Hand-over after the customer visit.

The customer builds household robots for a large appliance manufacturer, which sells them under its own label and reopens the price every year. They need a mid-price robot vacuum and mop that finds its way by lidar, with a plain charging dock. Volume is 200,000 sets a year. The aim is €85 ex works for robot and dock, falling 3% a year, so they ask for few different pieces.

**Robot**
- Body no more than 380 mm across and 105 mm high, to pass chair legs and low furniture. Soft bristles may reach further.
- Robot and dock together under 4 kg.
- Sealed suction 4,200 Pa. Working power at most 45 W.
- Three hours on a charge in quiet mode, from the customer's usual 14.4 V class of battery.
- At least 350 ml of dirt and 250 ml of water. Emptying, filling and clearing hair from the brushes must need no tools.
- Crosses door sills of 20 mm.
- Hard floors and short carpet, with hair, grit and splashes from its own mop.
- The laser must be class 1 to IEC 60825-1.

**Dock**
- No more than 220 mm wide, 190 mm deep and 150 mm high.
- Stands flat against a wall, with the cord leaving on either side.
- Takes the customer's existing adapter: 24 V, 0.75 A, straight 5.5 × 2.1 mm barrel plug.

**Who makes it**

The customer moulds plastics and assembles by hand. They have no two-component press. The drivers on the final line are set for two diameters of plastic screw, and they won't add a third.

# The design

**What the robot has to push, lift and feed**

1. *Loads.* I allow 3.0 kg for the robot dry and 0.4 kg for water and dirt: 33 N, or 17 N on each drive wheel if the caster carries little. A 68 mm tyre meeting a 20 mm step has a lever of √(34² − 14²) = 31 mm, so each wheel needs 17 × 31 = 0.53 N·m for a moment.

2. *Energy.* Four 21700 cells give 14.4 V × 5 Ah = 72 Wh. Three hours then leave 24 W on average.

**Fitting under 105 mm**

3. *Lidar ahead of the tank.* The belly is 10 mm above the floor, the deck at 77.5, the scan slit at 79.5 to 86.5 and the turret's top at 95. The lidar's motor hangs down to 53. Over the rear module, whose top is at 70, the turret would have to rise to about 112. So it stands 28 mm ahead of centre.

4. *One drawer for dirt and water.* The bin nests in the water tank, and both slide out rearward on one latch. A bin under a deck hatch would need a second latch and a hinged cover, which the price doesn't allow. Inside, the bin is about 144 × 79 × 37 mm, 421 ml; corners and steps bring that near 400 ml.

5. *Mop feed.* A small pump in a dry pocket of the tank feeds a closed channel with five 0.5 mm nozzles above the cloth.

**Wheels that climb**

6. *Three gear stages.* The small brushed motor stalls at 20 mN·m and 1.1 A; limited to 0.85 A it gives 15.5 mN·m. Two stages (46/12 × 50/12 = 16) would bring only 0.21 N·m to the wheel. A third, 38/11, makes 55:1 and about 0.65 N·m after losses. That loads the last teeth with 0.65 / 0.0152 = 43 N, or 43 / (4.5 × 0.8 × 0.3) = 40 MPa, which acetal, yielding near 65 MPa, stands for short peaks; fatigue is to be tested.

7. *The gearbox is the swing arm.* It pivots 58 mm ahead of the axle and drops the wheel 25 mm. One of its two bearings sits inside the hub, and the tyre's middle lies only 1 mm from the middle of that one, so the axle hardly bends. The spring (0.8 mm wire, 52 coils, 0.55 N/mm) is stretched 27 mm and presses the tyre down with 15 × 35 / 58 = 9 N at the top of travel, but only about 4 N at full drop.

8. *The same gears three times.* The side brush needs less torque. It still takes the wheels' pinion, gears and axle: five piece designs at 600,000 a year instead of a second set of tools. Its acetal gear cover serves as the axle's second bearing and saves a bought one.

**Picking up dirt**

9. *A floating roller.* A fixed roller would lose the floor in dips and dig into carpet. This one hangs from pivots 41 mm ahead and moves from 1.4 mm below the floor to 5 mm above it. Its motor gives 8 mN·m × 7.33 × 0.85 = 50 mN·m. A soft bellows with one fold joins it to the fixed passage.

10. *Air path.* Air leaves the bin through the filter, crosses above the roller in a duct, and goes through a bought blower to the right-hand grille. The 43 mm impeller runs at 36,000 rpm, 81 m/s at its rim; 4,200 Pa is 53% of ρu², reasonable for such a wheel.

**Nose, sills and balance**

11. *Ramped bumper.* A 28° ramp under the nose begins 20.7 mm above the floor, so a 20 mm sill slides under it. The bumper moves 4 mm against two light springs and can turn on either of two pegs, which tells left from right with two switches.

12. *Nose weight.* A full tank sits behind the axle and tends to lift the caster. A 175 g steel bar, 102 mm ahead of the axle, gives back 0.18 N·m. Whether that holds the caster down with tank and bin full is to be worked out from all the masses. It is dead mass, but sawn bar is cheap and the 4 kg limit allows it.

**Dock and wiring**

13. *The plug goes in from below.* A straight plug at the back would hold the dock off the wall. The socket stands in a well under the tower, and the cord leaves through a notch at either end.

14. *Charging.* Two sprung bronze leaves press on pads in the belly, live only while a robot stands there. The charger takes 0.8 A × 16.8 V = 13.4 W, within the adapter's 18 W.

15. *Leads.* Most robot leads plug in at the main board's edge. Those of the wheels and roller hang in free loops, and those of the top are long enough to plug in with it held 80 mm up.

**Making**

- Chassis, bumper, wheel housings, roller housing and guard: PC-ABS mouldings, for knocks. Chassis and bumper are drafted for straight opening; slides form the bumper's window seat and the inside of its ends.
- Top shell, cover, turret cap, ducts, tank, bin and most of the dock: ABS. Top cover, turret cap, dock shell and dock top come from polished moulds; slides form the grilles.
- Arm cases, arm covers and hubs: glass-filled nylon, for stiffness at bearings and axle.
- Gears: moulded acetal. The compound gears' bores are drilled after moulding.
- Tyres and roller blades: TPE moulded over hubs and tubes placed by hand, as there is no two-component press.
- Foam seals, prefilter and mop cloth: die cut. Axles: cold headed, so the square and hexagon need no milling.
- Bought: motors, blower, pump, battery, filter, bearings, sensors and a class 1 ranging head.

**Assembly and service**

- Wheel, roller, brush, lidar, tank and dock units are built first.
- The chassis takes pads, caster, nose weight and sensors, then the roller's housing and drive, wheels, side brush gearbox, blower and ducts, then the main board.
- Bumper and rear module follow. The top goes on with six screws from below, then battery and hatch; roller, guard and side brush come last.
- The final line drives only 2.2 and 2.9 mm plastic screws; motor screws stay in the sub-assemblies.
- By hand, the user removes drawer, bin, filter, mop, roller guard and roller; the side brush is meant to pull off too.

**Check against the brief**

The model that follows doesn't yet have the blower asked for here; that blower, stiffer wheel springs, the sum of the caster's load, the tyres' grip on sills and the tests of the side brush's fit and of the roller's current on carpet hold up its release, and the tests of the controller's rules hold up the robot's.

- Body: met, 343 mm across, 346 mm where an arm of the side brush points outward, and 95 mm high.
- Mass: met by estimate, 3.35 kg with the dock.
- Suction: missed so far. The blower is rated at 4,200 Pa sealed, which leaves nothing for leaks at the foam joints. These are to be measured, and a blower is to be found that still gives 4,200 Pa despite them, on the 45 − 18.1 = 26.9 W, less electronics and the losses of the roller's motor, that the power limit leaves it; it may cost more.
- Power: missed with everything at its rating, 30 + 6 + 9 + 1.6 + 0.4 + 0.5 + 0.6 = 48.1 W before electronics and the losses of the roller's motor, whose shaft alone gives 8 mN·m × 1,100 rad/s = 8.8 W of its 9 W. So the controller reads the battery's current at a shunt and slows the blower to keep the whole robot within 45 W; to be tested.
- Three hours: not shown. At their ratings all but the blower take 18.1 W, so quiet speeds for roller and blower must be set first, then tested against 24 W.
- Dirt: met, about 400 ml. Water: about 300 ml by estimate, to be confirmed by filling.
- Sills: the drive wheels' torque suffices, 0.65 against 0.53 N·m, but a smooth tyre would need friction of 31 / 14 = 2.2 at the edge, more than rubber gives. The 2 mm lugs must hook it, or be deepened; their grip, the small caster's climb and the bumper, which a sill presses in by its ramp, are to be tested. The nose is under 20 mm high beyond 36 mm from its middle, so approaches more than about 12° off square are not covered. The controller therefore drives the robot square at each doorway, by the lidar's map, as 12° leaves nothing for error; how far off it may still be is to be tested. Low tyre force at full drop is the other weak spot; stiffer wheel springs are to be worked out.
- Floors: hair, grit and splashes are to be tested. Nothing lifts the wet mop on carpet, so the user must take it off first; whether the customer accepts that is still to be asked. While it mops, the controller turns back where the roller's current rises on carpet, but not where the roller rubs over a sill; whether short pile shows clearly, and can be told from a sill, is to be tested.
- No tools for emptying, filling and brush cleaning: met but for the side brush; the pull it needs is to be tested. A press fit on its axle, 0.04 mm tight, could call for a tool, so the square hole in its core has 0.1 mm of play and only the soft hub's snap holds it; whether that keeps it on in use is to be tested too.
- Laser: the head is bought as class 1; the complete robot is to be tested.
- Dock: met, 193 × 169 × 132 mm, flat at the back, cord to either side, plug as given, if the 39 mm under the socket take its grip and the cord's bend; to be checked on the adapter.
- Two screw diameters on the final line: met.
- €85: not costed, nor is the yearly 3%. Which of the 92 piece designs of our own can be merged is to be worked out with the cost. Shared gears, the single drawer, brushed motors and the acetal cover serve it.
- Left for the toolmaker: chassis and bumper still have sharp inside corners, and some shut-offs of the roller guard are steep and will wear. Before moulds are cut, they need the 1 mm radius and the 4° used elsewhere.

design.py (build123d, millimetres) builds the pieces and their assembly, and ends with product, the parts list, where each made piece names the folder of its shop programs. Its other words: bodies: what moves as one, the first standing still; joins: how the copies of a body hold; joints: a tree, each at 0 in the pose drawn; after: joints that move first; stops: copies that meet at the end of a range; couples: gears, screws, belts and cables; followers: pushed along until they touch; rolls: how it runs on the floor; springs: their two ends; cables: drawn only; order: each copy with the way it comes from, and how far; show: about six seconds of the product at work; along: threaded on before the wire is fixed; bends: pressed aside as the other moves; limbs: a latch, tab or flap that bends as part of its piece; yearly: how many are made in a year; spec: the ratings, loads, sizes and flows of such a product; drives: what moves each axis. Part 1 of 4:

FILE: design.py
"""Robot vacuum and mop with lidar, standing on its charging dock. x is the robot's right, y its heading, z up."""
import functools
import math

from build123d import *


# Mouldings and their screws
WALL = 2.2
THIN = 1.8
DRAFT = 0.5
CORNER_R = 1  # inside corners between walls
GATE_SINK = 0.5  # room for a gate's vestige
SHUT = 4  # degrees at which a mould's steel shuts on steel
LARGE, SMALL = 2.9, 2.2  # thread-forming screws
PILOT = {LARGE: 2.3, SMALL: 1.75}
CLEAR = {LARGE: 3.3, SMALL: 2.6}
BOSS = {LARGE: 5.8, SMALL: 4.6}

# Body
BODY_R = 171
LEAN = 2  # the side leans in by this angle
BELLY_Z = 10
FLOOR_Z = BELLY_Z + WALL
SKIRT_Z = 16.5
LEDGE_Z = 19
NOSE_R = 146.5  # underside, ahead of the wheels
LEDGE_R = 155
FRONT_WALL_R = 152
DECK_Z = 77.5
SHELL_TOP = DECK_Z - 2
SHELL_UNDER = SHELL_TOP - WALL
RIM_Z = 70.8
DECK_R, DECK_Y = 158, 2  # front edge of the cover
SHOULDER = (170, -17)  # where the flank begins
SHOULDER_ANGLE = 33
TOWER_Z = 60
SHELL_PLAY = 1  # slots take up what shell and chassis shrink differently
TOWERS = [(150.5, -16.5), (-150.5, -16.5), (127, -83), (-127, -83), (61.5, 46.5), (-61.5, 35)]
COVER_SCREWS = [(88, 108), (-88, 108), (114, -75), (-114, -75)]
WELL_Z = 66
BAY_RIBS = [25, 60, 84, 116]

# Grilles, power slide and rear sensor strip
GRILLE_Y = (-93.5, -29)
GRILLE_Z = (24, 70.5)
SLOT_ANGLE, SLOT_PITCH, SLOT_HIGH, SLOT_COUNT = 35, 3.95, 1.5, 23
DASHES, DASH_GAP = [6.3, 6.3, 4.6, 2.8, 2.8, 2.8, 2.8], 1.3
POWER_ANGLE, POWER_Z, POWER_TRAVEL = 208, 30, 4
STRIP_HALF = 40.5
RECEIVER_R = 162.6
REAR_EYES, EYE_Z = [(-37, 2.8), (-7.5, 2), (7.5, 2)], 73.1

# Turret and buttons
LIDAR = (0, 28)
TURRET_R, TURRET_FOOT_R, TURRET_TOP = 39, 40.2, 95
SLIT_Z = (79.5, 86.5)
POST_ANGLES, POST_R = [90, 212, 328], 36
RING_RADII = [29.5, 31.5, 33.5, 35.5]
PANEL = (0, 100)
BUTTON_D = 14
BUTTONS = [(0, 117.5), (-16.5, 107.5), (16.5, 107.5)]
KEY_BOARD_Z = 68.5
KEY_BOARD_SCREWS = [(27, 116), (-27, 116)]

# Bumper
BUMPER_INSET, BUMPER_END_Y, BUMPER_TRAVEL = 0.5, -3, 4
FLANGE_Z = 73.5
WINDOW_Z, WINDOW_Y = (38, 60), 10
WINDOW_LAP, WINDOW_SKIN = 2, 1.2  # the windows are cemented on to a ledge
FILM_GATE = 36  # width of the window's gate
STRIP_SCREW_R, STRIP_SCREW_ANGLES = 164, [5, 22, 50, 75.5, 104.5, 130, 158, 175]
BUMPER_BOSS_Z = 28
SPRING_X, SPRING_Z, SPRING_Y = 58, 24, (142.6, 155.5)
TRIP_R, TRIP_ANGLES = 158.3, [31, 149]
PEG_R, PEG_ANGLE, PEG_D, BUMPER_SWING = 158.5, 55.5, 3.6, 1.6  # the bumper turns on either peg until its ends have swung that far
SILL_Z, SILL_ANGLE, SILL_R, SILL_WALL, SILL_LIFT = 21, 28, 251, 2.2, 4  # the ramp under the bumper's nose, for sills of 20
LEAD_ANGLES = [35, 145]  # notches for the sensors' leads

# Underside
CLIFFS = [(152, 90), (156.6, 14), (156.6, 166)]  # radius and angle
LOOKOUTS = [(152, 90), (156.6, 31)]  # docking receiver and wall sensor
CLIFF_EAR_Z, LOOKOUT_EAR_Z, SENSOR_EAR = 28, 50, 17
CASTER, CASTER_TRAIL, CASTER_D, CASTER_ROOF = (0, 119.5), 8, 25, 37
PAD_X, PAD_Y, PAD_W, PAD_L, PAD_T = 46, 111, 20, 15, 0.46
PAD_FLAT, PAD_TAB, PAD_BEND, PAD_FOLD = 11.6, 6, 0.4, 3.5
HATCH_Y, HATCH_W, HATCH_L = 63.7, 100, 47
HATCH_SCREWS = [(46.3, HATCH_Y), (-46.3, HATCH_Y)]
BATTERY = (83, 43, 44)  # four 21700 cells
BATTERY_HOLE = (-34, 47)
SPEAKER = (140, -52)
BALLAST, BALLAST_SIZE, BALLAST_ANGLE, BALLAST_Z, BALLAST_PITCH = (-81, 96), (56, 31.75, 12.7), 30, 20, 36  # keeps the caster down with tank and bin full
BOARD_Z = 61.2
BOARD_SCREWS = [*HATCH_SCREWS, (58, 122), (-58, 122)]
BOARD_EDGE = [(-76, 58), (76, 58), (76, 122), (44, 139), (-44, 139), (-76, 122)]
PLUGS = {  # sockets along the main board's edge
    "left wheel": (-67, 64.5), "battery": (-32, 67.5), "roller": (-16, 67.5), "rear receiver": (-54.5, 65), "lidar": (10, 66), "fan": (32, 67.5),
    "right wheel": (67, 64.5), "right drop": (71, 75), "speaker": (71, 85), "side brush": (71, 95), "right cliff": (71, 106), "wall": (71, 116),
    "left drop": (-71, 73), "power": (-71, 80), "tank": (-62, 90), "left cliff": (-71, 88), "left bump": (-38, 134), "pads": (-26, 134),
    "docking": (-12, 134), "front cliff": (2, 134), "keys": (20, 134), "right bump": (38, 134)}
SIDE_ENTRY = ["left wheel", "battery", "roller", "fan", "right wheel"]  # these lie flat, with their mouths at the board's rear edge
LENGTHWISE = [name for name, (x, y) in PLUGS.items() if abs(x) > 70] + ["rear receiver"]  # their rows of pins run fore and aft

# Gears: module, teeth of the pinion, teeth of the wheel
STAGE_1, STAGE_2, STAGE_3 = (0.5, 12, 46), (0.6, 12, 50), (0.8, 11, 38)
ROLLER_1, ROLLER_2 = (0.8, 12, 44), (0.8, 13, 26)
SHIFT, BACKLASH = 0.3, 0.14
CASE_FLOOR, CASE_RIM, CASE_TOP = 2, 12, 14
LOW_PLANE, HIGH_PLANE, WEB_SINK = (2.4, 6.9), (7.3, 11.3), 1.2
PIN_D, GEAR_BORE, AXLE_D, AXLE_SQUARE, AXLE_HEX, HEX_DEEP = 2, 2.1, 5, 3.5, 7, 3
TIGHT = 0.02  # of steel pins in plastic; each is also knurled, or shut in at both ends
GLUE_GAP, FLAT = 0.1, 0.4  # play of glued seats; depth of the flat on a motor's shaft
FOAM_T, FOAM_GAP, FILTER_GAP = 2, 1.4, 1.5  # gaskets: free, squeezed, and squeezed under the filter's cover

# Wheel modules; places in the arm are measured forward and up from the axle
WHEEL_D, WHEEL_W, WHEEL_Y, TRACK = 68, 17, -6, 216
LUGS, HUB_R = 20, 29.5
ARM_X = TRACK / 2 + WHEEL_W / 2 + 1
ARM_PIVOT, ARM_MOTOR, ARM_HORN = (58, -3), (49, 13), (62.5, 31.5)
ARM_SCREWS = [(24, -11.4), (36, 23.8), (-4, 20.5)]
ARM_DROP, PIVOT_D = 25, 4
HOUSING_X, HOUSING_ROOF, EAR_Z = (80.3, 134), 70, 22
HOUSING_SCREWS = [(109, -56), (141.5, -7), (112, 69.5)]
WHEEL_SPRING_X, ANCHOR = ARM_X + 7, (-24, 68.8)
DROP_SWITCH = (106, 33.5, 62)

# Roller module; places are measured forward and up from the roller's axis
ROLLER_X, ROLLER_Y, ROLLER_Z, ROLLER_R = 8, -27, 20, 20
TUBE_D, TUBE_WALL, TUBE_L, ROLLER_TWIST, ROLLER_ROWS = 19.05, 4, 139, 60, 3
TUFT_D, TUFT_PITCH, TUFT_RUNS = 2.5, 5.5, [(3, 6), (43.5, 5)]
BLADE_FOOT = 1.2
BARS_X = [ROLLER_X - 37, ROLLER_X + 37]
CHAMBER_R, CHAMBER_X, GUARD_Z = 21.5, (-68, 90), -13.7
GUARD_X, GUARD_Y = (-82, 95), (-39.2, 28.2)
CATCH_X, CATCH_NOTCH, CATCH_PAD = [-34, 48], (30, 8.5), 21
CATCH_HALF, CATCH_T, CATCH_FACE, CATCH_Z = 5.5, 1.6, -35.6, -10
FLOAT_Y, FLOAT_DROP, FLOAT_ANGLE, STUB_D = 41, 2, 7, 5
SPOUT_X, SPOUT_Z = (-21, 37), (6.2, 20.3)
SPOUT_END, BELLOWS_T, FOLD, FOLD_DEEP = 10.5, 0.8, (3.6, 9.2), 4.5  # square to the sloping wall
DRIVE_SCREWS = [(25.6, 0), (7.2, 24.6)]
DRIVE_COVER_SCREWS = [(13.7, 33), (41.2, 9)]
REST_PEG = (-3, 7)
CLAMP_X = 91.5

# Side brush; places in its gearbox are measured to the right and rearward from its axis
BRUSH, BRUSH_TUFTS, BRUSH_ANGLE = (104, 96), 6, 3
BRUSH_ARM_R, BRUSH_R = 33, 77
BRUSH_CASE_Z = 31
BRUSH_COVER_SCREWS = [(-24, 25), (-22, -11.8)]
BRUSH_EARS = [(-29, -18.5), (-6, 26), (-56, 4)]

# Lidar, measured from its axis
LIDAR_BASE_Z, BELT_Z, PLATTER_Z, HEAD_R = 67.5, 72, 75, 31.5
LIDAR_MOTOR, LIDAR_EARS, LIDAR_EAR_R = (-8, -48), [18, 162, 215, 290], 43
ROTOR_PITCH, PULLEY_PITCH, BELT_D = 50, 10, 2
HEAD_SCREWS = [(10.5, -17.5), (-10.5, -17.5)]
ENCODER_R, ENCODER_TEETH, TOOTH_ANGLE, INDEX_ANGLE = 20.15, 15, 12, 6  # the tooth that lies straight ahead is the narrow one
COIL_LEAD = (0, -5.5)
LIDAR_BOARD_Z, LIDAR_BOARD_SCREWS = 60.7, [(14.5, 21.5), (-14.5, 21.5)]  # the board hangs face down, so its y runs rearward
LIDAR_BOARD_PLUGS = {"main": (-9, -4), "motor": (-5, 20.5)}

# Air path
FAN, EYE_D = (47, 5.5, 41), 22
OUTLET_X, OUTLET_Y, OUTLET_Z = 70, (7.6, 22.5), (55, 68)
FAN_SCREWS = [(22, 31), (72, 31)]
DUCT_X, DUCT_Z = (20, 68), (48.6, 69.5)
DUCT_SCREWS = [(14.5, -46.8), (73, -46.8)]
EXHAUST_X, EXHAUST_Y, EXHAUST_Z, EXHAUST_SCREW = (77, 95), (-69, -51.4), 52, (129, -37.5)
MUFFLER_ANGLE, MUFFLER_R, MUFFLER = -19.5, 158, (34, 35.5, 10)  # the foam behind the right grille
PORT_X, PORT_Z = (26, 62), (57, 64)

# Rear module
BAY_Y, BAY_GAP = -70.7, 0.6
WING, WING_R = (32.5, -217.5), 154
SLOPE_Z, SLOPE_ANGLE, BIN_FRONT = 22.5, 35, -53.5
TRAY_WAIST, TANK_SEAM, TANK_TOP, TANK_WALL = 17, 26, 70, 2
NEST_HALF, NEST_Y, NEST_R = 74, -147, 25
RAIL_X, RAIL_Y, RAIL_HIGH = (77, 90), -114, 6
LATCH_HALF, LATCH_Z, LATCH_SHELF, LATCH_TRAVEL = 17, 40, 54, 3.5
LATCH_GRIP = [(9, 48), (7, 46.5), (4.5, 45), (2, 43.5)]  # grooves for the thumb: length and height
LATCH_FRONT = -154.5  # air passes ahead of the latch's pocket, from one wing of the tank to the other
HOOK_Y, HOOK_LEAN, HOOK_RAMP = -160, 10, 30
PUMP, FILLER = (-98, -106), (100, -106)
FILLER_NECK_Z, PLUG_TAB = 64, 240  # the plug's tab points this way
NOZZLE_Y, NOZZLE_D, NOZZLE_PITCH, NOZZLE_COUNT = -121, 0.5, 36, 5
CHANNEL_W, CHANNEL_HIGH, NOZZLE_T = 3, 1.4, 1.2
PUMP_Z, BLOCK_W, BLOCK_Y = TANK_SEAM + 3.2, 14, 3  # the contact block lies that far ahead of the pump
BIN_Z, BIN_RIM, BIN_WALL = 14.4, 54, 1.5
BIN_SHOULDER = -76.5  # stands behind two lips of the tank
LID_CATCH, COVER_CATCH = (-16, 39), (9, 67.8)  # across and up
LID_TAB_Z, COVER_CATCH_HALF, FINGER_HALF = 30, 13.5, 8
LID_HINGE, FLAP_HINGE = (-56.5, 57), (-57.6, 67.8)
FILTER, FILTER_Y, MESH_T = (110, 56, 8), -102, 0.5
MOP_R, MOP_Z, MOP_PILE, TAB_HALF = 149, 3, 4, 4  # the pile is pressed to the floor
MOP_TABS = [(47, -74.3, -1), (-47, -74.3, -1), (30, -134, 1), (-30, -134, 1)]  # place, and the way the barb points

# Dock, measured from the middle of its tower
DOCK = (11, 222.5)
DOCK_W, DOCK_D, DOCK_H, DOCK_LEAN = 188, 83, 132, 1
DOCK_WINDOW_Z, DOCK_WINDOW_Y = 55, -5
DOCK_FOOT, PLINTH_Z = 2.8, 22
RAMP_HALF, RAMP_Y, RAMP_SLOPE = 80, -125, 0.068
DOCK_TOWERS, DOCK_TOWER_Z = [(62, 8), (-62, 8)], 120
BEACON_POSTS, BEACON_Z = [(30, 12), (-30, 12)], 66
BEACON_PLUGS = {"inlet": (0, 26), "plus": (30, 26), "minus": (-30, 26), "lamp": (0, 14)}
BEAM_X, BAFFLE_Y, BAFFLE_Z, BAFFLE_POSTS = 2.9, (-38, -6.3), (59, 79), [(19, -12), (-19, -12)]
JACK, JACK_Z, LEAF_ROOT, LEAF_Z, LEAF_T, LEAF_W = (0, 20), 46, -35, 2.7, 0.8, 16
CORD_CATCHES = [(30, 22), (-30, 22)]
LEAF_BEND = 2 * LEAF_T
DOCK_FEET = [(66, -98), (-66, -98), (45, 24), (-45, 24)]

ALONG_X = Plane.YZ  # sketches in y and z
ALONG_Y = Plane.XZ  # sketches in x and z; heights run toward -y


# ---------------------------------------------------------------- sketches and features

def polar(r, angle, centre=(0, 0)):
    return centre[0] + r * math.cos(math.radians(angle)), centre[1] + r * math.sin(math.radians(angle))


def heading(a, b):
    return math.degrees(math.atan2(b[1] - a[1], b[0] - a[0]))


def pairs(spots):
    """Spots and their mirror images."""
    return [(side * x, y) for side in (1, -1) for x, y in spots]


def side_r(z):
    return BODY_R - (z - SKIRT_Z) * math.tan(math.radians(LEAN))


def disc(d, *spots):
    with BuildSketch() as sketch:
        with Locations(*(spots or [(0, 0)])):
            Circle(d / 2)
    return sketch.sketch


def ring(outer, inner, *spots):
    return disc(outer, *spots) - disc(inner, *spots)


def tile(w, h, *spots, r=0):
    with BuildSketch() as sketch:
        with Locations(*(spots or [(0, 0)])):
            RectangleRounded(w, h, r) if r else Rectangle(w, h)
    return sketch.sketch


def rect(x0, x1, y0, y1, r=0):
    return tile(abs(x1 - x0), abs(y1 - y0), ((x0 + x1) / 2, (y0 + y1) / 2), r=r)


def stadium(length, width):
    with BuildSketch() as sketch:
        SlotOverall(length, width)
    return sketch.sketch


def outline(*corners):
    """A polygon; a third number rounds that corner."""
    points = [c[:2] for c in corners]
    if sum(a[0] * b[1] - a[1] * b[0] for a, b in zip(points, points[1:] + points[:1])) < 0:
        points.reverse()
    with BuildSketch() as sketch:
        Polygon(*points, align=None)
        for x, y, r in (c for c in corners if len(c) > 2):
            fillet(sketch.vertices().sort_by_distance((x, y, 0))[0], r)
    return sketch.sketch


def sector(r0, r1, a0, a1):
    with BuildSketch() as sketch:
        with BuildLine():
            inner, outer = CenterArc((0, 0), r0, a0, a1 - a0), CenterArc((0, 0), r1, a0, a1 - a0)
            Line(inner @ 0, outer @ 0)
            Line(inner @ 1, outer @ 1)
        make_face()
    return sketch.sketch


def wrap(*lobes, inset=0):
    """The outline of a band stretched round circles (x, y, r)."""
    lobes = [(x, y, r - inset) for x, y, r in lobes]
    outmost = [max(lobes, key=lambda c: c[0] * math.cos(t) + c[1] * math.sin(t) + c[2]) for t in (k * math.tau / 720 for k in range(720))]
    hull = [c for k, c in enumerate(outmost) if c != outmost[k - 1]]
    normals = [heading(a, b) - math.degrees(math.acos((a[2] - b[2]) / math.dist(a[:2], b[:2]))) for a, b in zip(hull, hull[1:] + hull[:1])]
    with BuildSketch() as sketch:
        with BuildLine():
            for k, (a, b) in enumerate(zip(hull, hull[1:] + hull[:1])):
                CenterArc(a[:2], a[2], normals[k - 1], (normals[k] - normals[k - 1]) % 360)
                Line(polar(a[2], normals[k], a), polar(b[2], normals[k], b))
        make_face()
    return sketch.sketch


def eased(sketch, r):
    """The sketch with all its corners rounded."""
    def corners(face):
        edges = face.outer_wire().order_edges()
        return [face.vertices().sort_by_distance(b @ 0)[0] for a, b in zip(edges[-1:] + edges[:-1], edges) if (a % 1).get_angle(b % 0) > 1]
    return Sketch([face.fillet_2d(r, corners(face)) for face in sketch.faces()])


def both(sketch):
    return sketch + sketch.mirror(Plane.YZ)


def turned_to(sketch, *angles):
    return Sketch() + [Rot(0, 0, angle) * sketch for angle in angles]


def around(count, start=0):
    return [start + 360 * k / count for k in range(count)]


def gear(module, teeth, shift):
    """Involute teeth of 20 degrees, the first on the x axis."""
    pitch = module * teeth / 2
    base, tip, root = pitch * math.cos(math.radians(20)), pitch + module * (1 + shift), pitch - module * (1.25 - shift)
    involute = lambda r: math.sqrt((r / base) ** 2 - 1) - math.acos(base / r)
    thick = module * (math.pi / 2 + 2 * shift * math.tan(math.radians(20)) - BACKLASH / 2 - 0.05)
    half = lambda r: math.degrees(thick / 2 / pitch + involute(pitch) - involute(max(r, base)))
    radii = [root, (root + tip) / 2, tip]
    edges = []
    for angle in around(teeth):
        rise, fall = ([polar(r, angle + side * half(r)) for r in radii[::-side]] for side in (-1, 1))
        edges += [Edge.make_three_point_arc(*rise), Edge.make_line(rise[-1], fall[0]), Edge.make_three_point_arc(*fall),
                  Edge.make_line(fall[-1], polar(root, angle + 360 / teeth - half(root)))]
    return Sketch([Face(Wire(edges))])


def bent_strip(points, thickness, radius):
    """The section of a strip whose middle runs through the points, with bends of that inner radius."""
    with BuildSketch() as sketch:
        with BuildLine():
            FilletPolyline(*points, radius=radius + thickness / 2)
            offset(amount=thickness / 2, side=Side.BOTH, kind=Kind.INTERSECTION)
        make_face()
    ends = [Pos(a) * Rot(0, 0, heading(b, a)) * rect(0, thickness, -thickness, thickness) for a, b in (points[:2], points[:-3:-1])]
    return sketch.sketch - ends


def drafted(sketch, z0, z1, draft=DRAFT, on=Plane.XY):
    """The sketch at height z0, run to z1 with its sides leaning in by the draft (out, if negative)."""
    start, solids = Plane.XY.offset(z0), []
    for face in sketch.faces():
        solid = Solid.extrude(Pos(0, 0, z0) * face, (0, 0, z1 - z0))
        if draft:
            solid = solid.draft([f for f in solid.faces() if abs(f.normal_at().Z) < 0.5], start, draft if z1 > z0 else -draft)
        solids.append(on.location * solid)
    return Part(solids)


def spun(*profile, at=(0, 0), arc=(0, 360)):
    """A profile of (radius, height) revolved about z."""
    return Pos(at) * Rot(0, 0, arc[0]) * Solid.revolve(ALONG_Y.location * outline(*profile).face(), arc[1] - arc[0], Axis.Z)


def lies_at(edge, z):
    return all(abs((edge @ t).Z - z) < 0.01 for t in (0, 0.5, 1))


def sharp(shape, inside=False):
    """The outside edges at which two faces meet steeply, or the inside ones."""
    faces = {}
    for face in shape.faces():
        for edge in face.edges():
            faces.setdefault(edge, []).append(face.normal_at(edge @ 0.5))
    return [edge for edge, (a, *others) in faces.items() for b in others if a.get_angle(b) > 15 and (a.cross(b).dot(edge % 0.5) < 0) == inside]


def rounded(shape, r, mouth):
    """A hollow or a block with its edges rounded, but for those of the open face at that height."""
    return Part([solid.fillet(r, [edge for edge in sharp(solid) if not lies_at(edge, mouth)]) for solid in shape.solids()])


def cone(inset, z0, z1):
    """The body's leaning side, or a surface that far inside it."""
    return spun((0, z0), (side_r(z0) - inset, z0), (side_r(z1) - inset, z1), (0, z1))


def pad(sketch, z0, z1, draft=DRAFT, on=Plane.XY):
    add(drafted(sketch, z0, z1, draft, on))


def pocket(sketch, z0, z1, draft=DRAFT, on=Plane.XY):
    add(drafted(sketch, z0, z1, draft, on), mode=Mode.SUBTRACT)


def trim(sketch, z0, z1, draft=DRAFT, on=Plane.XY):
    add(drafted(sketch, z0, z1, draft, on), mode=Mode.INTERSECT)


def cut(solid):
    add(solid, mode=Mode.SUBTRACT)


def pilots(screw, spots, mouth, end, on=Plane.XY):
    pocket(disc(PILOT[screw], *spots), mouth, end, on=on)


def bosses(screw, spots, tip, root, depth=9):
    """Posts for thread-forming screws."""
    pad(disc(BOSS[screw], *spots), tip, root, -DRAFT)
    pilots(screw, spots, tip, tip + math.copysign(depth, root - tip))


def seat(d, floor, mouth):
    """A bore that grips over its inner end and opens toward its mouth."""
    land = floor + math.copysign(2.5, mouth - floor)
    pocket(disc(d), floor, land, 0)
    pocket(disc(d), land, mouth, -1)


def lead_in(d, mouth, way, *spots, size=0.4, on=Plane.XY):
    """A chamfer at the mouth of a bore that runs that way along z."""
    for spot in spots or [(0, 0)]:
        cut(on.location * spun((0, mouth), (d / 2 + size, mouth), (d / 2 - size, mouth + 2 * way * size), (0, mouth + 2 * way * size), at=spot))


def mirrored(piece, about):
    with BuildPart() as other_hand:
        mirror(piece, about=about)
    return other_hand.part


# ---------------------------------------------------------------- shapes that several pieces share

def behind_shoulders(shift=0):
    """All that lies behind the slanted ends of the bumper."""
    corner = (SHOULDER[0], SHOULDER[1] + shift)
    return outline(*pairs([polar(30, 180 - SHOULDER_ANGLE, corner)])[::-1], polar(20, -SHOULDER_ANGLE, corner), (187, -187), (-187, -187),
                   pairs([polar(20, -SHOULDER_ANGLE, corner)])[1])


def bay(grow=0):
    """The plan of the rear module."""
    return disc(2 * (WING_R + grow), *pairs([WING])) & rect(-160, 160, -180, BAY_Y + grow)


def nest(grow=0, front=-40):
    x, y, r = NEST_HALF + grow, NEST_Y - grow, NEST_R + grow
    return outline((x, front), (-x, front), (-x, y, r), (x, y, r))


def slope_plane(ahead=0):
    """The sloping wall between roller and bin; its z points to the roller."""
    way = polar(1, -SLOPE_ANGLE)
    return Plane((0, BAY_Y + BAY_GAP, SLOPE_Z), x_dir=(-1, 0, 0), z_dir=(0, *way)).offset(ahead)


def behind_slope(ahead=0):
    return drafted(tile(400, 400), 0, -200, 0, slope_plane(ahead))


def throat(grow=0):
    """The section of the dirt passage, outside the spout."""
    return rect(SPOUT_X[0] - grow, SPOUT_X[1] + grow, ROLLER_Z + SPOUT_Z[0] - grow, ROLLER_Z + SPOUT_Z[1] + grow, 3 + grow)


def holding_face(z, ahead=0):
    """A point, in y and z, of the face at which the tank's latch holds."""
    return HOOK_Y + ahead + (z - TANK_TOP) * math.tan(math.radians(HOOK_LEAN)), z


def sensor_ear(r, angle, side):
    return polar(side * SENSOR_EAR, angle + 90, polar(r, angle))


def centres(stage):
    return stage[0] * (stage[1] + stage[2]) / 2


def reach(stage):
    """The radius of a gearbox round the wheel of that stage."""
    return stage[0] * (stage[2] / 2 + 1 - SHIFT) + 2.7


def elbow(a, ra, b, rb):
    """The point that lies ra from a and rb from b, to the right of the line between them."""
    d = math.dist(a, b)
    return polar(ra, heading(a, b) - math.degrees(math.acos((ra ** 2 + d ** 2 - rb ** 2) / (2 * ra * d))), a)


ARM_SECOND = polar(centres(STAGE_3), 25)
ARM_FIRST = elbow(ARM_SECOND, centres(STAGE_2), ARM_MOTOR, centres(STAGE_1))
ARM_LOBES = [(0, 0, reach(STAGE_3)), (*ARM_SECOND, reach(STAGE_2)), (*ARM_MOTOR, 14.2), (*ARM_PIVOT, 5), (*ARM_SCREWS[2], 3.6)]
BRUSH_SECOND = polar(centres(STAGE_3), 160)
BRUSH_FIRST = polar(centres(STAGE_2), 190, BRUSH_SECOND)
BRUSH_MOTOR = polar(centres(STAGE_1), 100, BRUSH_FIRST)
BRUSH_LOBES = [(0, 0, reach(STAGE_3)), (*BRUSH_SECOND, reach(STAGE_2)), (*BRUSH_FIRST, reach(STAGE_1)), (*BRUSH_MOTOR, 14.2)]
BRUSH_POSTS = [(BRUSH[0] + u, BRUSH[1] - v) for u, v in BRUSH_EARS]
ROLLER_IDLER = polar(centres(ROLLER_2), -45)  # the roller's gearbox is drawn as seen from the left, upside down
ROLLER_MOTOR = polar(centres(ROLLER_1), -45, ROLLER_IDLER)
ROLLER_LOBES = [(0, 0, reach(ROLLER_2)), (*ROLLER_IDLER, reach(ROLLER_1)), (*ROLLER_MOTOR, 15.3), (FLOAT_Y, 0, 4.5)]
PIVOT = (WHEEL_Y + ARM_PIVOT[0], WHEEL_D / 2 + ARM_PIVOT[1])
HORN = (WHEEL_Y + ARM_HORN[0], WHEEL_D / 2 + ARM_HORN[1])
FLOAT_PIVOT = (ROLLER_Y + FLOAT_Y, ROLLER_Z)
CLAMP_Z = ROLLER_Z + STUB_D / 2 + 0.2
REST_Z = ROLLER_Z + REST_PEG[1] - 2 - (FLOAT_Y - REST_PEG[0]) * math.sin(math.radians(FLOAT_DROP))
STRIP_SCREWS = [polar(STRIP_SCREW_R, angle) for angle in STRIP_SCREW_ANGLES]
STRIP_SEATS = [(spot, SKIRT_Z + SILL_LIFT * (abs(spot[0]) < SPRING_X)) for spot in STRIP_SCREWS]
PEGS = pairs([polar(PEG_R, PEG_ANGLE)])
BALLAST_SCREWS = [polar(side * BALLAST_PITCH / 2, BALLAST_ANGLE, BALLAST) for side in (1, -1)]
TURRET_POSTS = [polar(POST_R, angle, LIDAR) for angle in POST_ANGLES]
LIDAR_SCREWS = [polar(LIDAR_EAR_R, angle, LIDAR) for angle in LIDAR_EARS]
CLIFF_EARS = [sensor_ear(r, angle, 1) for r, angle in CLIFFS]
LOOKOUT_EARS = [sensor_ear(r, angle, -1) for r, angle in LOOKOUTS]
TRIP_PINS = [polar(side * 3.25, angle + 90, polar(TRIP_R, angle)) for angle in TRIP_ANGLES for side in (1, -1)]


# ---------------------------------------------------------------- chassis, shell, cover and bumper

def chassis_room():
    """The hollow of the chassis' dish."""
    front = spun((0, FLOOR_Z), (142.2, FLOOR_Z), (NOSE_R - 2.2, 14), (NOSE_R - 2.1, LEDGE_Z), (0, LEDGE_Z))
    rear = spun((0, FLOOR_Z), (159.3, FLOOR_Z), (166, 17.3), (166.1, LEDGE_Z), (0, LEDGE_Z))
    return front + (rear & drafted(behind_shoulders(-3.1), LEDGE_Z, BELLY_Z))


def roller_opening():
    return rect(GUARD_X[0] - 0.8, GUARD_X[1] + 0.8, BAY_Y + 3.4, ROLLER_Y + GUARD_Y[1] + 2.8, 2)


def battery_room():
    return drafted(tile(BATTERY[0] + 1.4, BATTERY[1] + 1.6, (0, HATCH_Y), r=2), BELLY_Z, BELLY_Z + 2.3 + BATTERY[2])


def make_chassis():
    nose = NEST_HALF + WALL + 0.2
    envelope = spun((0, BELLY_Z), (160, BELLY_Z), (side_r(SKIRT_Z) - 2.7, SKIRT_Z), (side_r(SHELL_UNDER) - 2.7, SHELL_UNDER), (0, SHELL_UNDER))
    with BuildPart() as chassis:
        # dish, with the ledge that the bumper strip hooks under
        add(spun((0, BELLY_Z), (143, BELLY_Z), (NOSE_R, 13), (NOSE_R + 0.1, LEDGE_Z - WALL), (LEDGE_R, LEDGE_Z - WALL), (LEDGE_R, LEDGE_Z), (0, LEDGE_Z)))
        add(spun((0, BELLY_Z), (160, BELLY_Z), (side_r(SKIRT_Z) - 2.7, SKIRT_Z), (side_r(LEDGE_Z) - 2.7, LEDGE_Z), (0, LEDGE_Z)) & drafted(behind_shoulders(), LEDGE_Z, BELLY_Z - 1))
        cut(chassis_room())

        # shelves that carry the bumper: its pegs run in two slots at the front, and its ends are free to swing
        (x, y), boss = STRIP_SCREWS[0], BOSS[SMALL] / 2
        ends = rect(150, 164.2, 4.5, 25) - rect(x - boss - BUMPER_SWING, 170, y - BUMPER_TRAVEL - boss - 0.05, y + boss + 1.3)
        shelves = both(ends + Rot(0, 0, TRIP_ANGLES[0]) * rect(150, 165.7, -8, 7, 2) + Rot(0, 0, PEG_ANGLE) * rect(150, 162.8, -7, 8, 2))
        pad(shelves + disc(5.3, *CLIFF_EARS[1:], LOOKOUT_EARS[1]), LEDGE_Z - WALL, LEDGE_Z, 0)
        pocket(tile(PEG_D + 0.5, PEG_D + BUMPER_TRAVEL + 0.3, *[(x, y - BUMPER_TRAVEL / 2 - 0.1) for x, y in PEGS], r=1.5), LEDGE_Z - WALL, LEDGE_Z, 0)

        # front wall and the slanted walls behind the bumper's ends
        pad(sector(FRONT_WALL_R - 2.6, FRONT_WALL_R, -2.5, 182.5), LEDGE_Z, SHELL_UNDER)
        shoulder = (behind_shoulders() - behind_shoulders(-3)) & ring(2 * BODY_R, 2 * FRONT_WALL_R - 3)
        add(drafted(shoulder, LEDGE_Z, SHELL_UNDER - 0.8) & envelope)

        # bay for the rear module, with the recess for the bin's nose and two rails
        add(drafted((bay(BAY_GAP + 2.7) - bay(BAY_GAP - 1)) & rect(-150, 150, -130, 0), BELLY_Z, SHELL_UNDER) & envelope)
        pocket(bay(BAY_GAP), BELLY_Z, SHELL_UNDER, -DRAFT)
        add(drafted(rect(-nose, nose, BAY_Y + 2, BIN_FRONT + 3.9), SLOPE_Z - 2, SHELL_UNDER) & behind_slope(WALL))
        cut(drafted(rect(-NEST_HALF, NEST_HALF, -80, BIN_FRONT + 1.3), SLOPE_Z - 2, SHELL_UNDER, -DRAFT) & behind_slope())
        rails = both(rect(*RAIL_X, RAIL_Y, -60, 3)) & bay(BAY_GAP + 1.5)
        pad(rails, BELLY_Z, FLOOR_Z, 0)
        rib = outline((RAIL_Y + 2, FLOOR_Z), (RAIL_Y + 5, BELLY_Z + RAIL_HIGH), (-60, BELLY_Z + RAIL_HIGH), (-60, FLOOR_Z))
        add(drafted(rails - both(rect(RAIL_X[0] + 2, RAIL_X[1] - 2, -130, -50)), FLOOR_Z, BELLY_Z + RAIL_HIGH) & drafted(rib, -100, 100, 0, ALONG_X))
        pocket(throat(BELLOWS_T + 0.2), 45, 75, 0, ALONG_Y)
        pocket(outline((DUCT_X[0] - 0.4, 75), (DUCT_X[0] - 0.1, 54), (DUCT_X[1] + 0.1, 54), (DUCT_X[1] + 0.4, 75)), 48, 54, 0, ALONG_Y)

        # openings for roller and wheels
        cut(drafted(roller_opening(), BELLY_Z, SLOPE_Z + 1) - behind_slope(WALL).intersect(drafted(rect(-nose, nose, -80, -40), SLOPE_Z - 2, 30, 0)))
        pocket(both(outline((98.5, 34.3, 4), (98.5, -48.6, 4), (122, -48.6, 4), (122, -28.2, 2), (134.5, -28.2, 4), (134.5, 34.3, 4))), BELLY_Z, 14, 0)  # the front edge stops the arm

        # battery bay, caster socket and screw towers, all open below
        pad(tile(HATCH_W + 4, HATCH_L + 4, (0, HATCH_Y), r=4), FLOOR_Z, FLOOR_Z + 2, 0)
        pad(tile(BATTERY[0] + 5.4, BATTERY[1] + 5.6, (0, HATCH_Y), r=4), FLOOR_Z, BELLY_Z + 4.3 + BATTERY[2])
        pad(disc(53.4, CASTER), FLOOR_Z - 0.5, CASTER_ROOF + WALL, 1)
        pad(Pos(CASTER) * turned_to(rect(25, 30, -0.8, 0.8), *around(4, 45)), FLOOR_Z - 0.5, CASTER_ROOF + WALL)
        pad(disc(10, CASTER), CASTER_ROOF, CASTER_ROOF + 11, 1)
        webs = [Pos(spot) * Rot(0, 0, angle) * rect(3, 9.3, -4.6, 4.6) for spot, angle in ((TOWERS[0], 90 - SHOULDER_ANGLE), (TOWERS[2], heading(TOWERS[2], WING)))]
        pad(both(Sketch() + webs), FLOOR_Z - 0.5, TOWER_Z - 1)
        pad(disc(12.7, *TOWERS), FLOOR_Z - 0.5, TOWER_Z)
        bosses(LARGE, BOARD_SCREWS, BOARD_Z, FLOOR_Z)
        cut(battery_room())
        pocket(tile(HATCH_W + 0.4, HATCH_L + 0.4, (0, HATCH_Y), r=2), BELLY_Z, BELLY_Z + 2, 0)
        pilots(SMALL, HATCH_SCREWS, BELLY_Z + 2, BELLY_Z + 10)
        pocket(tile(12, 9, BATTERY_HOLE, r=2), 50, BOARD_Z, 0)  # battery lead
        pocket(disc(49, CASTER), BELLY_Z, CASTER_ROOF, 1)
        pocket(disc(5.15, CASTER), CASTER_ROOF, CASTER_ROOF + 11, 0)
        pocket(disc(8.5, *TOWERS), BELLY_Z, TOWER_Z - WALL)
        slots = [Pos(spot) * Rot(0, 0, heading(spot, TOWERS[0])) * stadium(CLEAR[LARGE] + 2 * SHELL_PLAY, CLEAR[LARGE]) for spot in TOWERS[1:]]
        pocket(disc(CLEAR[LARGE], TOWERS[0]) + slots, TOWER_Z - WALL, TOWER_Z, 0)

        # a funnel finds one post of the top shell, and two cheeks find the post opposite
        lip = [(BOSS[LARGE] / 2 + 0.15, TOWER_Z), (5, TOWER_Z), (4.9, TOWER_Z + 2.2), (3.9, TOWER_Z + 2.2), (BOSS[LARGE] / 2 + 0.2, TOWER_Z + 1.2)]
        add(spun(*lip, at=TOWERS[0]))
        add(Pos(TOWERS[1]) * drafted(both(outline(*lip)), -2.5, 2.5, 0, ALONG_X))

        # recesses round the charging pads and the side brush
        wing = (rect(27, 64, 97, 140, 4) & disc(271)) - tile(28, 23, (PAD_X, PAD_Y), r=2)
        pocket(both(wing) + disc(77, BRUSH), BELLY_Z, BELLY_Z + 0.8, 0)
        pocket(tile(7, 1.4, *pairs([(PAD_X, PAD_Y + side * (PAD_L / 2 - 0.2)) for side in (1, -1)])), BELLY_Z, FLOOR_Z, 0)

        # ways through the front wall: side brush gearbox, sensors and their leads
        pocket(wrap((*BRUSH, 19.5), (*polar(10, 200, BRUSH), 19.5)), LEDGE_Z - WALL, SHELL_UNDER, -DRAFT)
        pocket(disc(14, BRUSH), BELLY_Z, 17, -DRAFT)
        pocket(rect(-22, 22, 147, 156), LEDGE_Z, SHELL_UNDER, -DRAFT)
        pocket(Sketch() + [Rot(0, 0, angle) * rect(r - 4.5, r + 8, -12.3, 12.3) for r, angle in CLIFFS], 14, LEDGE_Z, -DRAFT)
        pocket(turned_to(rect(145, 154, -3.5, 3.5), *LEAD_ANGLES), 62, SHELL_UNDER, -1)
        pocket(tile(6, 8, (PUMP[0], -77), (REAR_EYES[0][0], BIN_FRONT + 2)), 69, SHELL_UNDER, -1)

        # seats of the bumper's springs and switches
        pad(both(rect(SPRING_X - 4.5, SPRING_X + 4.5, 130, SPRING_Y[0]) - disc(2 * FRONT_WALL_R - 3)), LEDGE_Z, SPRING_Z + 4.5)
        pocket(both(rect(SPRING_X - 2.8, SPRING_X + 2.8, SPRING_Y[0] + 0.05, 150)), LEDGE_Z - WALL, LEDGE_Z, 0)
        pad(disc(4.6, *pairs([(SPRING_X, SPRING_Z)])), 0.3 - SPRING_Y[0], -SPRING_Y[0] - 4, 5, ALONG_Y)
        pad(disc(2 - GLUE_GAP, *TRIP_PINS), LEDGE_Z, LEDGE_Z + 5.5, 0)

        # posts and seats for what is screwed in from above
        bosses(SMALL, CLIFF_EARS, CLIFF_EAR_Z, LEDGE_Z - 1, 7)
        bosses(SMALL, LOOKOUT_EARS, LOOKOUT_EAR_Z, LEDGE_Z - 1, 7)
        bosses(LARGE, pairs(HOUSING_SCREWS), EAR_Z, FLOOR_Z)
        bosses(LARGE, BRUSH_POSTS, BRUSH_CASE_Z - CASE_FLOOR, FLOOR_Z)
        pad(Pos(BALLAST) * Rot(0, 0, BALLAST_ANGLE) * tile(1.4, 26, *pairs([(BALLAST_PITCH / 2, 0)])), FLOOR_Z, BALLAST_Z)
        bosses(LARGE, BALLAST_SCREWS, BALLAST_Z, FLOOR_Z, 7.5)
        pad(tile(11, 1.4, *FAN_SCREWS) + tile(1.4, 10, *FAN_SCREWS), FLOOR_Z, FAN[2] - 11)
        bosses(LARGE, FAN_SCREWS, FAN[2] - 1, FLOOR_Z)
        for x0, x1 in ((70, sum(HOUSING_X) / 2 - 30.4), (sum(HOUSING_X) / 2 + 30.4, 141)):  # keep the wheels' pivot shafts in
            pad(both(rect(x0, x1, PIVOT[0] - 1, PIVOT[0] + 1)), FLOOR_Z if x0 < ARM_X else LEDGE_Z, PIVOT[1] + 3)
        pad(tile(2, 3.4, *[(x, y - 2.9) for x, y in DUCT_SCREWS]), DUCT_Z[1], 60, 0)
        bosses(SMALL, DUCT_SCREWS, DUCT_Z[1], 60, 7)
        bosses(SMALL, [EXHAUST_SCREW], DUCT_Z[1], FLOOR_Z, 7)
        bosses(LARGE, pairs([(CLAMP_X, FLOAT_PIVOT[0])]), CLAMP_Z, FLOOR_Z)
        pad(tile(4.4, 10, *pairs([(-GUARD_X[0] + 2.5, FLOAT_PIVOT[0])])), FLOOR_Z, CLAMP_Z)
        saddle = wrap((*FLOAT_PIVOT, STUB_D / 2 + 0.1), (FLOAT_PIVOT[0], ROLLER_Z + 6, STUB_D / 2 + 0.2))
        for side in (1, -1):
            pocket(saddle, side * 80, side * 87.5, 0, ALONG_X)
        pad(disc(4.6, (GUARD_X[0] - 4.5, ROLLER_Y + REST_PEG[0])), REST_Z, FLOOR_Z, -DRAFT)
        pad(ring(31.4, 24, SPEAKER), FLOOR_Z, FLOOR_Z + 6, 1)
        pocket(disc(28.2, SPEAKER), FLOOR_Z + 6, FLOOR_Z + 4.4, 0)
        cradle = Rot(0, 0, POWER_ANGLE) * (rect(155, 161, -8.3, 8.3) - rect(157, 159, -6.5, 6.5))
        pad(cradle, FLOOR_Z, POWER_Z + 3)
        pocket(Rot(0, 0, POWER_ANGLE) * rect(150, 165, -6.35, 6.35), POWER_Z - 3.45, POWER_Z + 3, -DRAFT)
    return chassis.part


def grille():
    """Slots that fall forward and break into dashes toward the rear, in y and z."""
    fall, slots = math.tan(math.radians(SLOT_ANGLE)), []
    for k in range(SLOT_COUNT):
        start = GRILLE_Z[0] + 2.3 + k * SLOT_PITCH
        height = lambda y: start - (y - GRILLE_Y[0]) * fall
        first = max(GRILLE_Y[0], GRILLE_Y[0] + (start - GRILLE_Z[1]) / fall)
        last = min(GRILLE_Y[1], GRILLE_Y[0] + (start - GRILLE_Z[0]) / fall)
        spans = [(-81 + 4 * (k // 2), GRILLE_Y[1])]
        for dash in DASHES:
            spans.append((spans[-1][0] - DASH_GAP - dash, spans[-1][0] - DASH_GAP))
        for y0, y1 in ((max(a, first), min(b, last)) for a, b in spans):
            if y1 - y0 > 1.5:
                slots.append(Face(Wire.make_polygon([(y0, height(y0) - SLOT_HIGH / 2), (y1, height(y1) - SLOT_HIGH / 2), (y1, height(y1) + SLOT_HIGH / 2), (y0, height(y0) + SLOT_HIGH / 2)])))
    return Sketch(slots)


def make_top_shell():
    power_y = polar(BODY_R, POWER_ANGLE)[1]
    clear_of_switch = Sketch([f for f in grille().faces() if f.bounding_box().min.X > power_y + 13.5 or f.bounding_box().min.Y > POWER_Z + 8])
    with BuildPart() as shell:
        # plate, rim over the bay, and the two flanks
        add(cone(0, RIM_Z, SHELL_TOP) - cone(WALL, RIM_Z, SHELL_UNDER))
        trim(behind_shoulders(), SHELL_TOP, RIM_Z)
        pad(disc(2 * FRONT_WALL_R), SHELL_UNDER, SHELL_TOP, 0)
        flanks = (behind_shoulders(-0.05) - bay(0.3)) & ring(2 * BODY_R + 8, 2 * BODY_R - 16) & rect(-180, 180, -120, 0)
        add((cone(0, SKIRT_Z, RIM_Z) - cone(WALL, SKIRT_Z, RIM_Z)) & drafted(flanks, RIM_Z, SKIRT_Z))
        pocket(rect(-STRIP_HALF, STRIP_HALF, -175, -150) - disc(2 * RECEIVER_R - 0.6), SHELL_TOP, RIM_Z, 0)

        # ribs that hold the rear module down, and the catch of its latch
        channel = [(REAR_EYES[0][0] + side * 1.9, -120) for side in (1, -1)]  # the rear receiver's lead is cemented in here
        ribs = tile(1.3, 110, *pairs([(x, -120) for x in BAY_RIBS]), *channel) & bay(-3) & disc(2 * BODY_R - 18)
        pad(ribs, SHELL_UNDER, TANK_TOP + 0.3, 0)
        pad(outline((HOOK_Y - 1.8, SHELL_UNDER), (HOOK_Y - 1.7, TANK_TOP + 0.3), holding_face(TANK_TOP + 0.3, -0.1), holding_face(SHELL_UNDER, -0.1)), -12, 12, 0, ALONG_X)

        # bosses and wells
        bosses(LARGE, TOWERS, TOWER_Z, SHELL_UNDER)
        bosses(SMALL, LIDAR_SCREWS, LIDAR_BASE_Z + THIN, SHELL_UNDER, 6.2)
        bosses(SMALL, KEY_BOARD_SCREWS, KEY_BOARD_Z + 1.2, SHELL_UNDER, 5.8)
        pad(disc(9.4, *COVER_SCREWS), SHELL_UNDER, WELL_Z, 1)
        pocket(disc(5.6, *COVER_SCREWS), SHELL_TOP, WELL_Z + 2, 1)
        pocket(disc(CLEAR[SMALL], *COVER_SCREWS), WELL_Z, WELL_Z + 2, 0)

        # collar of the turret
        for outer, top in ((TURRET_R, SLIT_Z[0]), (TURRET_FOOT_R, DECK_Z)):
            pad(ring(2 * outer, 2 * TURRET_R - 4, LIDAR) - Pos(LIDAR) * turned_to(rect(30, TURRET_R + 0.05, -2.6, 2.6), *POST_ANGLES), SHELL_TOP, top, 1)
        openings = (disc(2 * HEAD_R + 2, LIDAR) + disc(17, (LIDAR[0] + LIDAR_MOTOR[0], LIDAR[1] + LIDAR_MOTOR[1])) + disc(CLEAR[SMALL], *TURRET_POSTS)
                    + disc(BUTTON_D + 3.2, *BUTTONS))
        pocket(openings, SHELL_UNDER, SHELL_TOP, 0)

        # the tank's contact block lies on two ledges, under the cover
        block = (PUMP[0], PUMP[1] + BLOCK_Y)
        pad(tile(BLOCK_W + 3.4, BLOCK_W, block) - tile(BLOCK_W - 1.6, BLOCK_W, block), SHELL_UNDER, RIM_Z + 0.1, 0)
        pocket(tile(BLOCK_W, BLOCK_W, block), SHELL_TOP - 3.7, SHELL_TOP, 0)

        # grilles and the window of the power slide
        pocket(grille(), 130, 175, 0, ALONG_X)
        pocket(clear_of_switch, -130, -175, 0, ALONG_X)
        pocket(tile(21.6, 12.4, (power_y + 0.6, POWER_Z), r=1), -130, -175, 0, ALONG_X)
    return shell.part


def make_top_cover():
    edge = side_r(SHELL_TOP)
    with BuildPart() as cover:
        add(spun((0, SHELL_TOP), (edge, SHELL_TOP), (edge, SHELL_TOP + 0.5), (edge - 3, DECK_Z), (0, DECK_Z)))
        trim(disc(2 * DECK_R, (0, DECK_Y)) + behind_shoulders(), SHELL_TOP, DECK_Z, 0)
        pocket(disc(2 * TURRET_FOOT_R + 0.6, LIDAR) + disc(BUTTON_D + 0.4, *BUTTONS), SHELL_TOP, DECK_Z, 0)
        pocket(Pos(PANEL) * Sketch([sector(r - 0.35, r + 0.35, -47, 243).face() for r in RING_RADII]), DECK_Z, DECK_Z - 0.25, 0)
        bosses(SMALL, COVER_SCREWS, WELL_Z + 2, SHELL_TOP, 7)
    return cover.part


def make_turret_cap():
    posts = [polar(POST_R, angle) for angle in POST_ANGLES]
    with BuildPart() as cap:
        pad(disc(2 * TURRET_R - 0.4), SLIT_Z[1], TURRET_TOP, 1)
        fillet(cap.edges().sort_by(Axis.Z)[-1], 1.2)
        pocket(disc(2 * TURRET_R - 4.4), SLIT_Z[1], TURRET_TOP - 2, 1)
        pad(ring(2 * TURRET_R - 0.4, 2 * POST_R) & turned_to(rect(30, 42, -2.45, 2.45), *POST_ANGLES), SLIT_Z[1], SHELL_TOP)
        blends = tile(7.6, 1.4, (0, SLIT_Z[1] - 0.7)) - disc(2.8, *pairs([(3.8, SLIT_Z[1] - 1.4)]))
        for angle in POST_ANGLES:
            add(Rot(0, 0, angle) * drafted(blends, 30, 42, 0, ALONG_X) & drafted(ring(2 * TURRET_R - 0.4, 2 * TURRET_R - 4.4), SLIT_Z[1], SLIT_Z[0]))
        bosses(SMALL, posts, SHELL_TOP, TURRET_TOP - 2)
        pocket(Sketch([sector(r - 0.35, r + 0.35, 131, 473).face() for r in RING_RADII]), TURRET_TOP, TURRET_TOP - 0.25, 0)
    return cap.part


def make_button():
    top = DECK_Z + 0.4 - SHELL_TOP
    with BuildPart() as button:
        add(spun((0, top), (BUTTON_D / 2, top, 0.6), (BUTTON_D / 2, -0.3), (BUTTON_D / 2 + 1, -0.3), (BUTTON_D / 2 + 1, -1.5),
                 (5.5, -1.5), (5.5, top - 1.6), (1.4, top - 1.6), (1.3, -3.3), (0, -3.3)))
    return button.part


def make_sensor_strip():
    with BuildPart() as strip:
        add(cone(0, RIM_Z, SHELL_TOP) - cone(2.7, RIM_Z, SHELL_TOP))
        trim(rect(0.1 - STRIP_HALF, STRIP_HALF - 0.1, RIM_Z - 1, SHELL_TOP + 1), 150, 175, 0, ALONG_Y)
        for x, d in REAR_EYES:
            pocket(disc(d, (x, EYE_Z)), 150, 175, 0, ALONG_Y)
    return strip.part


def make_power_knob():
    with BuildPart() as knob:
        pad(tile(17, 11.6, r=1), 0, 6, 1)
        chamfer(knob.edges().group_by(Axis.Z)[-1], 0.5)
        pocket(tile(14, 8.6, r=0.5) - tile(6.6, 10), 0, 4, 1)
        pocket(tile(3.94, 2.94), 0, 3, 0)  # pushed on, and pulled off before the top shell is lifted
    return knob.part


def bumper_plan():
    return rect(-180, 180, -20, 180) - behind_shoulders(BUMPER_END_Y - SHOULDER[1])


def bumper_room(inset=0):
    return cone(BUMPER_INSET + WALL + inset, SKIRT_Z, FLANGE_Z)


def window_cut(inset=0):
    low, high = WINDOW_Z[0] + inset, WINDOW_Z[1] - inset
    return drafted(rect(WINDOW_Y + inset, 220, low, high, (high - low) / 2 - 0.5), -180, 180, 0, ALONG_X)


def gate_relief():
    """Room over the window for the vestige of its gate."""
    return drafted(rect(-FILM_GATE / 2 - 1, FILM_GATE / 2 + 1, 160, 220), WINDOW_Z[1] - 1, WINDOW_Z[1] + GATE_SINK, 0)

def under_nose(rise=0):
    """All that lies under the ramp of the bumper's nose, or under a face that much higher."""
    height = lambda r: SILL_Z + rise + (r - SILL_R) * math.tan(math.radians(SILL_ANGLE))
    near, far = SILL_R - 25, SILL_R + 5
    return spun((near, 0), (far, 0), (far, height(far)), (near, height(near)), at=(0, BODY_R - SILL_R), arc=(45, 135))


def make_bumper():
    foot, top = BODY_R - BUMPER_INSET, side_r(SHELL_TOP) - BUMPER_INSET
    inside = side_r(FLANGE_Z - 1) - BUMPER_INSET - WALL
    with BuildPart() as bumper:
        add(spun((foot, SKIRT_Z), (top, SHELL_TOP), (top - 1.9, DECK_Z), (164.6, DECK_Z), (164.5, SHELL_TOP - 0.3), (156.5, SHELL_TOP - 0.3),
                 (156.5, FLANGE_Z), (inside, FLANGE_Z - 1), (foot - WALL, SKIRT_Z), arc=(-10, 190)))
        add(spun((foot - 1, SKIRT_Z), (foot + 1, SKIRT_Z), (foot + 0.8, 24.3), (foot - 1, 25.3), arc=(0, 180)) & drafted(rect(-180, 180, 25, 180), SKIRT_Z, 26, 1))  # rubbing strip
        trim(bumper_plan(), SKIRT_Z, DECK_Z)
        cut(window_cut(WINDOW_LAP))
        cut(window_cut() + gate_relief() - cone(BUMPER_INSET + WINDOW_SKIN, SKIRT_Z, FLANGE_Z))

        # seats of the springs, ribs that ride on the chassis, and ribs that work the switches
        seat = rect(SPRING_X - 5.2, SPRING_X + 5.2, SPRING_Y[1] - 2.5, 165) - rect(SPRING_X - 4, SPRING_X + 4, 150, SPRING_Y[1])
        ribs = rect(160, 170, 22, 23.2) + Rot(0, 0, PEG_ANGLE) * rect(159.5, 170, 4.4, 5.6) + Rot(0, 0, TRIP_ANGLES[0]) * rect(TRIP_R + 7.7, 170, -2, -0.8)
        add(drafted(both(seat) + both(ribs), LEDGE_Z + 0.1, BUMPER_BOSS_Z, -DRAFT) & cone(1.5, SKIRT_Z, FLANGE_Z))
        cut(under_nose(SILL_WALL))
        for angle, (spot, z) in zip(STRIP_SCREW_ANGLES, STRIP_SEATS):
            web = drafted(Rot(0, 0, angle) * rect(STRIP_SCREW_R, 169, -0.8, 0.8), z, BUMPER_BOSS_Z, -DRAFT) - under_nose(SILL_WALL)
            add(web + drafted(disc(BOSS[SMALL], spot), z, BUMPER_BOSS_Z, -DRAFT))
            pilots(SMALL, [spot], z, z + 6)
    return bumper.part


def make_bumper_window():
    with BuildPart() as window:
        for inset, front, back in ((GLUE_GAP, 0, WINDOW_SKIN), (WINDOW_LAP + 0.1, WINDOW_SKIN / 2, WALL)):  # the edges are bevelled toward the inside, as draft
            low, high, bevel = WINDOW_Z[0] + inset + 0.05, WINDOW_Z[1] - inset - 0.05, 0.15 * (back - front)
            section = [(side_r(z) - BUMPER_INSET - depth, z) for z, depth in ((low, front), (high, front), (high - bevel, back), (low + bevel, back))]
            add(window_cut(inset) & spun(*section, arc=(0, 180)))
    return window.part


def make_bumper_strip():
    foot, under = BODY_R - BUMPER_INSET, SKIRT_Z - 3
    with BuildPart() as strip:
        add(spun((FRONT_WALL_R, under), (167, under), (foot, SKIRT_Z - 1), (foot, SKIRT_Z), (FRONT_WALL_R, SKIRT_Z), arc=(-10, 190)))
        add(cone(BUMPER_INSET, SKIRT_Z, FLANGE_Z) & under_nose(SILL_WALL))
        pad(disc(7.2, *[spot for spot, z in STRIP_SEATS if z > SKIRT_Z]), SKIRT_Z, SKIRT_Z + SILL_LIFT, 1)
        cut(under_nose())
        trim(bumper_plan(), under, BUMPER_BOSS_Z, 0)
        notches = [Rot(0, 0, angle) * rect(140, r + 4.7 + max(BUMPER_SWING + 0.6, BUMPER_TRAVEL * math.sin(math.radians(angle))), -17, 17, 4) for r, angle in CLIFFS]
        pocket(Sketch() + notches, under, BUMPER_BOSS_Z, 0)
        for spot, z in STRIP_SEATS:
            pocket(disc(CLEAR[SMALL], spot), z, z - 1.5, -1)
            pocket(disc(4.8, spot), z - 1.5, under, -1)
        for spot in PEGS:
            add(spun((0, SKIRT_Z), (PEG_D / 2, SKIRT_Z), (PEG_D / 2, LEDGE_Z - 0.6), (PEG_D / 2 - 0.4, LEDGE_Z - 0.2), (0, LEDGE_Z - 0.2), at=spot))
    return strip.part


def make_battery_hatch():
    with BuildPart() as hatch:
        pad(tile(HATCH_W, HATCH_L, r=1.8), 0, 2, 0)
        spots = [(x, y - HATCH_Y) for x, y in HATCH_SCREWS]
        pocket(disc(CLEAR[SMALL], *spots), 0, 2, 0)
        pocket(disc(4.8, *spots), 0, 0.8, 0)
    return hatch.part


def make_nose_weight():
    length, width, high = BALLAST_SIZE
    with BuildPart() as weight:  # flat bar 1 1/4 x 1/2 in
        pad(tile(length, width), 0, high, 0)
        pocket(disc(CLEAR[LARGE], *pairs([(BALLAST_PITCH / 2, 0)])), 0, high, 0)
    return weight.part


def charging_pad(tab):
    """The pad with its two tabs running on through the points given for the front one."""
    middle = PAD_L / 2 - PAD_T / 2
    path = [(middle, -PAD_T / 2), *tab]
    with BuildPart() as contact:
        pad(bent_strip([(-y, z) for y, z in path[::-1]] + path, PAD_T, PAD_BEND), -PAD_TAB / 2, PAD_TAB / 2, 0, ALONG_X)
        pad(tile(PAD_W, PAD_FLAT), -PAD_T, 0, 0)
    return contact.part


def make_charging_pad():
    return charging_pad([(PAD_L / 2 - PAD_T / 2, WALL + PAD_T / 2), (PAD_L / 2 - PAD_FOLD, WALL + PAD_T / 2)])


STEM_HOLE = 4.9


def yoke_well():
    return tile(21, CASTER_D + 3, (0, -CASTER_TRAIL), r=3)


def make_caster_yoke():
    with BuildPart() as yoke:
        add(spun((0, 7.5), (22.8, 7.5, 6), (23.3, 28), (21.3, 28), (20.9, 12), (18.4, 9.5), (0, 9.5)))
        add(drafted(tile(25, CASTER_D + 7, (0, -CASTER_TRAIL), r=5), 7.5, 28, 1) & spun((0, 7.5), (22.8, 7.5, 6), (23.3, 28), (0, 28)))
        pad(disc(9), 27, CASTER_ROOF, 1)
        cut(drafted(yoke_well(), 7, 26, 1) & drafted(disc(43), 7, 26, 1))
        pocket(tile(30, 5.2, (0, -CASTER_TRAIL)), 7.5, 8, 0)
        pocket(disc(STEM_HOLE), CASTER_ROOF, 28, 0)
        pocket(disc(2.96, (-CASTER_TRAIL, CASTER_D / 2)), -30, 30, 0, ALONG_X)
    return yoke.part


def make_caster_wheel():
    r = CASTER_D / 2
    with BuildPart() as wheel:
        with BuildSketch(ALONG_Y):
            with BuildLine():
                ThreePointArc((r - 2, -9.5), (r, 0), (r - 2, 9.5))
                Polyline((r - 2, 9.5), (r - 3.8, 9.5), (r - 4, 1), (3.6, 1), (3.4, 10), (1.7, 10), (1.58, 0), (1.7, -10), (3.4, -10), (3.6, -1), (r - 4, -1), (r - 3.8, -9.5), (r - 2, -9.5))
            make_face()
        revolve(axis=Axis.Z)
    return wheel.part


STEM_PROFILE = [(0, 0), (2.2, 0), (2.5, 0.6), (2.5, 24.4), (2.2, 25), (0, 25)]
STEM_GROOVE = (3, 20, 22)  # diameter, from, to: for the O-ring that lies on top of the socket, and holds the caster in until it is pulled


def make_caster_stem():
    with BuildPart() as stem:
        add(spun(*STEM_PROFILE))  # knurled where it stands in the yoke
        pocket(ring(6, STEM_GROOVE[0]), *STEM_GROOVE[1:], 0)
    return stem.part


# ---------------------------------------------------------------- gears and gearboxes

def motor_screws(motor, first, spacing=17):
    return [polar(side * spacing / 2, heading(first, motor) + 90, motor) for side in (1, -1)]


def gear_case(lobes, pins, capped, screws, motor, boss_d, spacing=17):
    """Features of every gearbox: a tray with the motor's seat, holes for the gear pins and posts for the cover.

    A pin's hole is capped unless the motor or the roller's housing lies over it."""
    pad(wrap(*lobes), 0, CASE_RIM, 1)
    cut(rounded(drafted(wrap(*lobes, inset=THIN), CASE_RIM, CASE_FLOOR, 1), CORNER_R, CASE_RIM))
    bosses(SMALL, screws, CASE_RIM, CASE_FLOOR, 8)
    for pin in capped:
        pad(disc(4, pin), 0, -0.8, 0)
    holes = disc(PIN_D - TIGHT, *pins) + disc(boss_d + 0.1, motor) + disc(2.8, *motor_screws(motor, pins[0], spacing))
    pocket(holes, 0, CASE_FLOOR, 0)


def gear_cover(lobes, pins, screws, motor=None):
    pad(wrap(*lobes, inset=0.2), CASE_RIM, CASE_TOP, 0)
    pad(disc(4, *pins), CASE_TOP, CASE_TOP + 1, 0)
    pocket(disc(PIN_D + 0.05, *pins), CASE_RIM, CASE_TOP + 0.2, 0)
    lead_in(PIN_D, CASE_RIM, 1, *pins)
    pocket(disc(CLEAR[SMALL], *screws), CASE_RIM, CASE_TOP, 0)
    if motor:
        pad(disc(3, motor), CASE_RIM, LOW_PLANE[1] + 0.6)  # keeps the pinion on its shaft


def flatted(d):
    """The section of a motor's shaft where a pinion or pulley sits."""
    return disc(d) - rect(d / 2 - FLAT, d, -d, d)
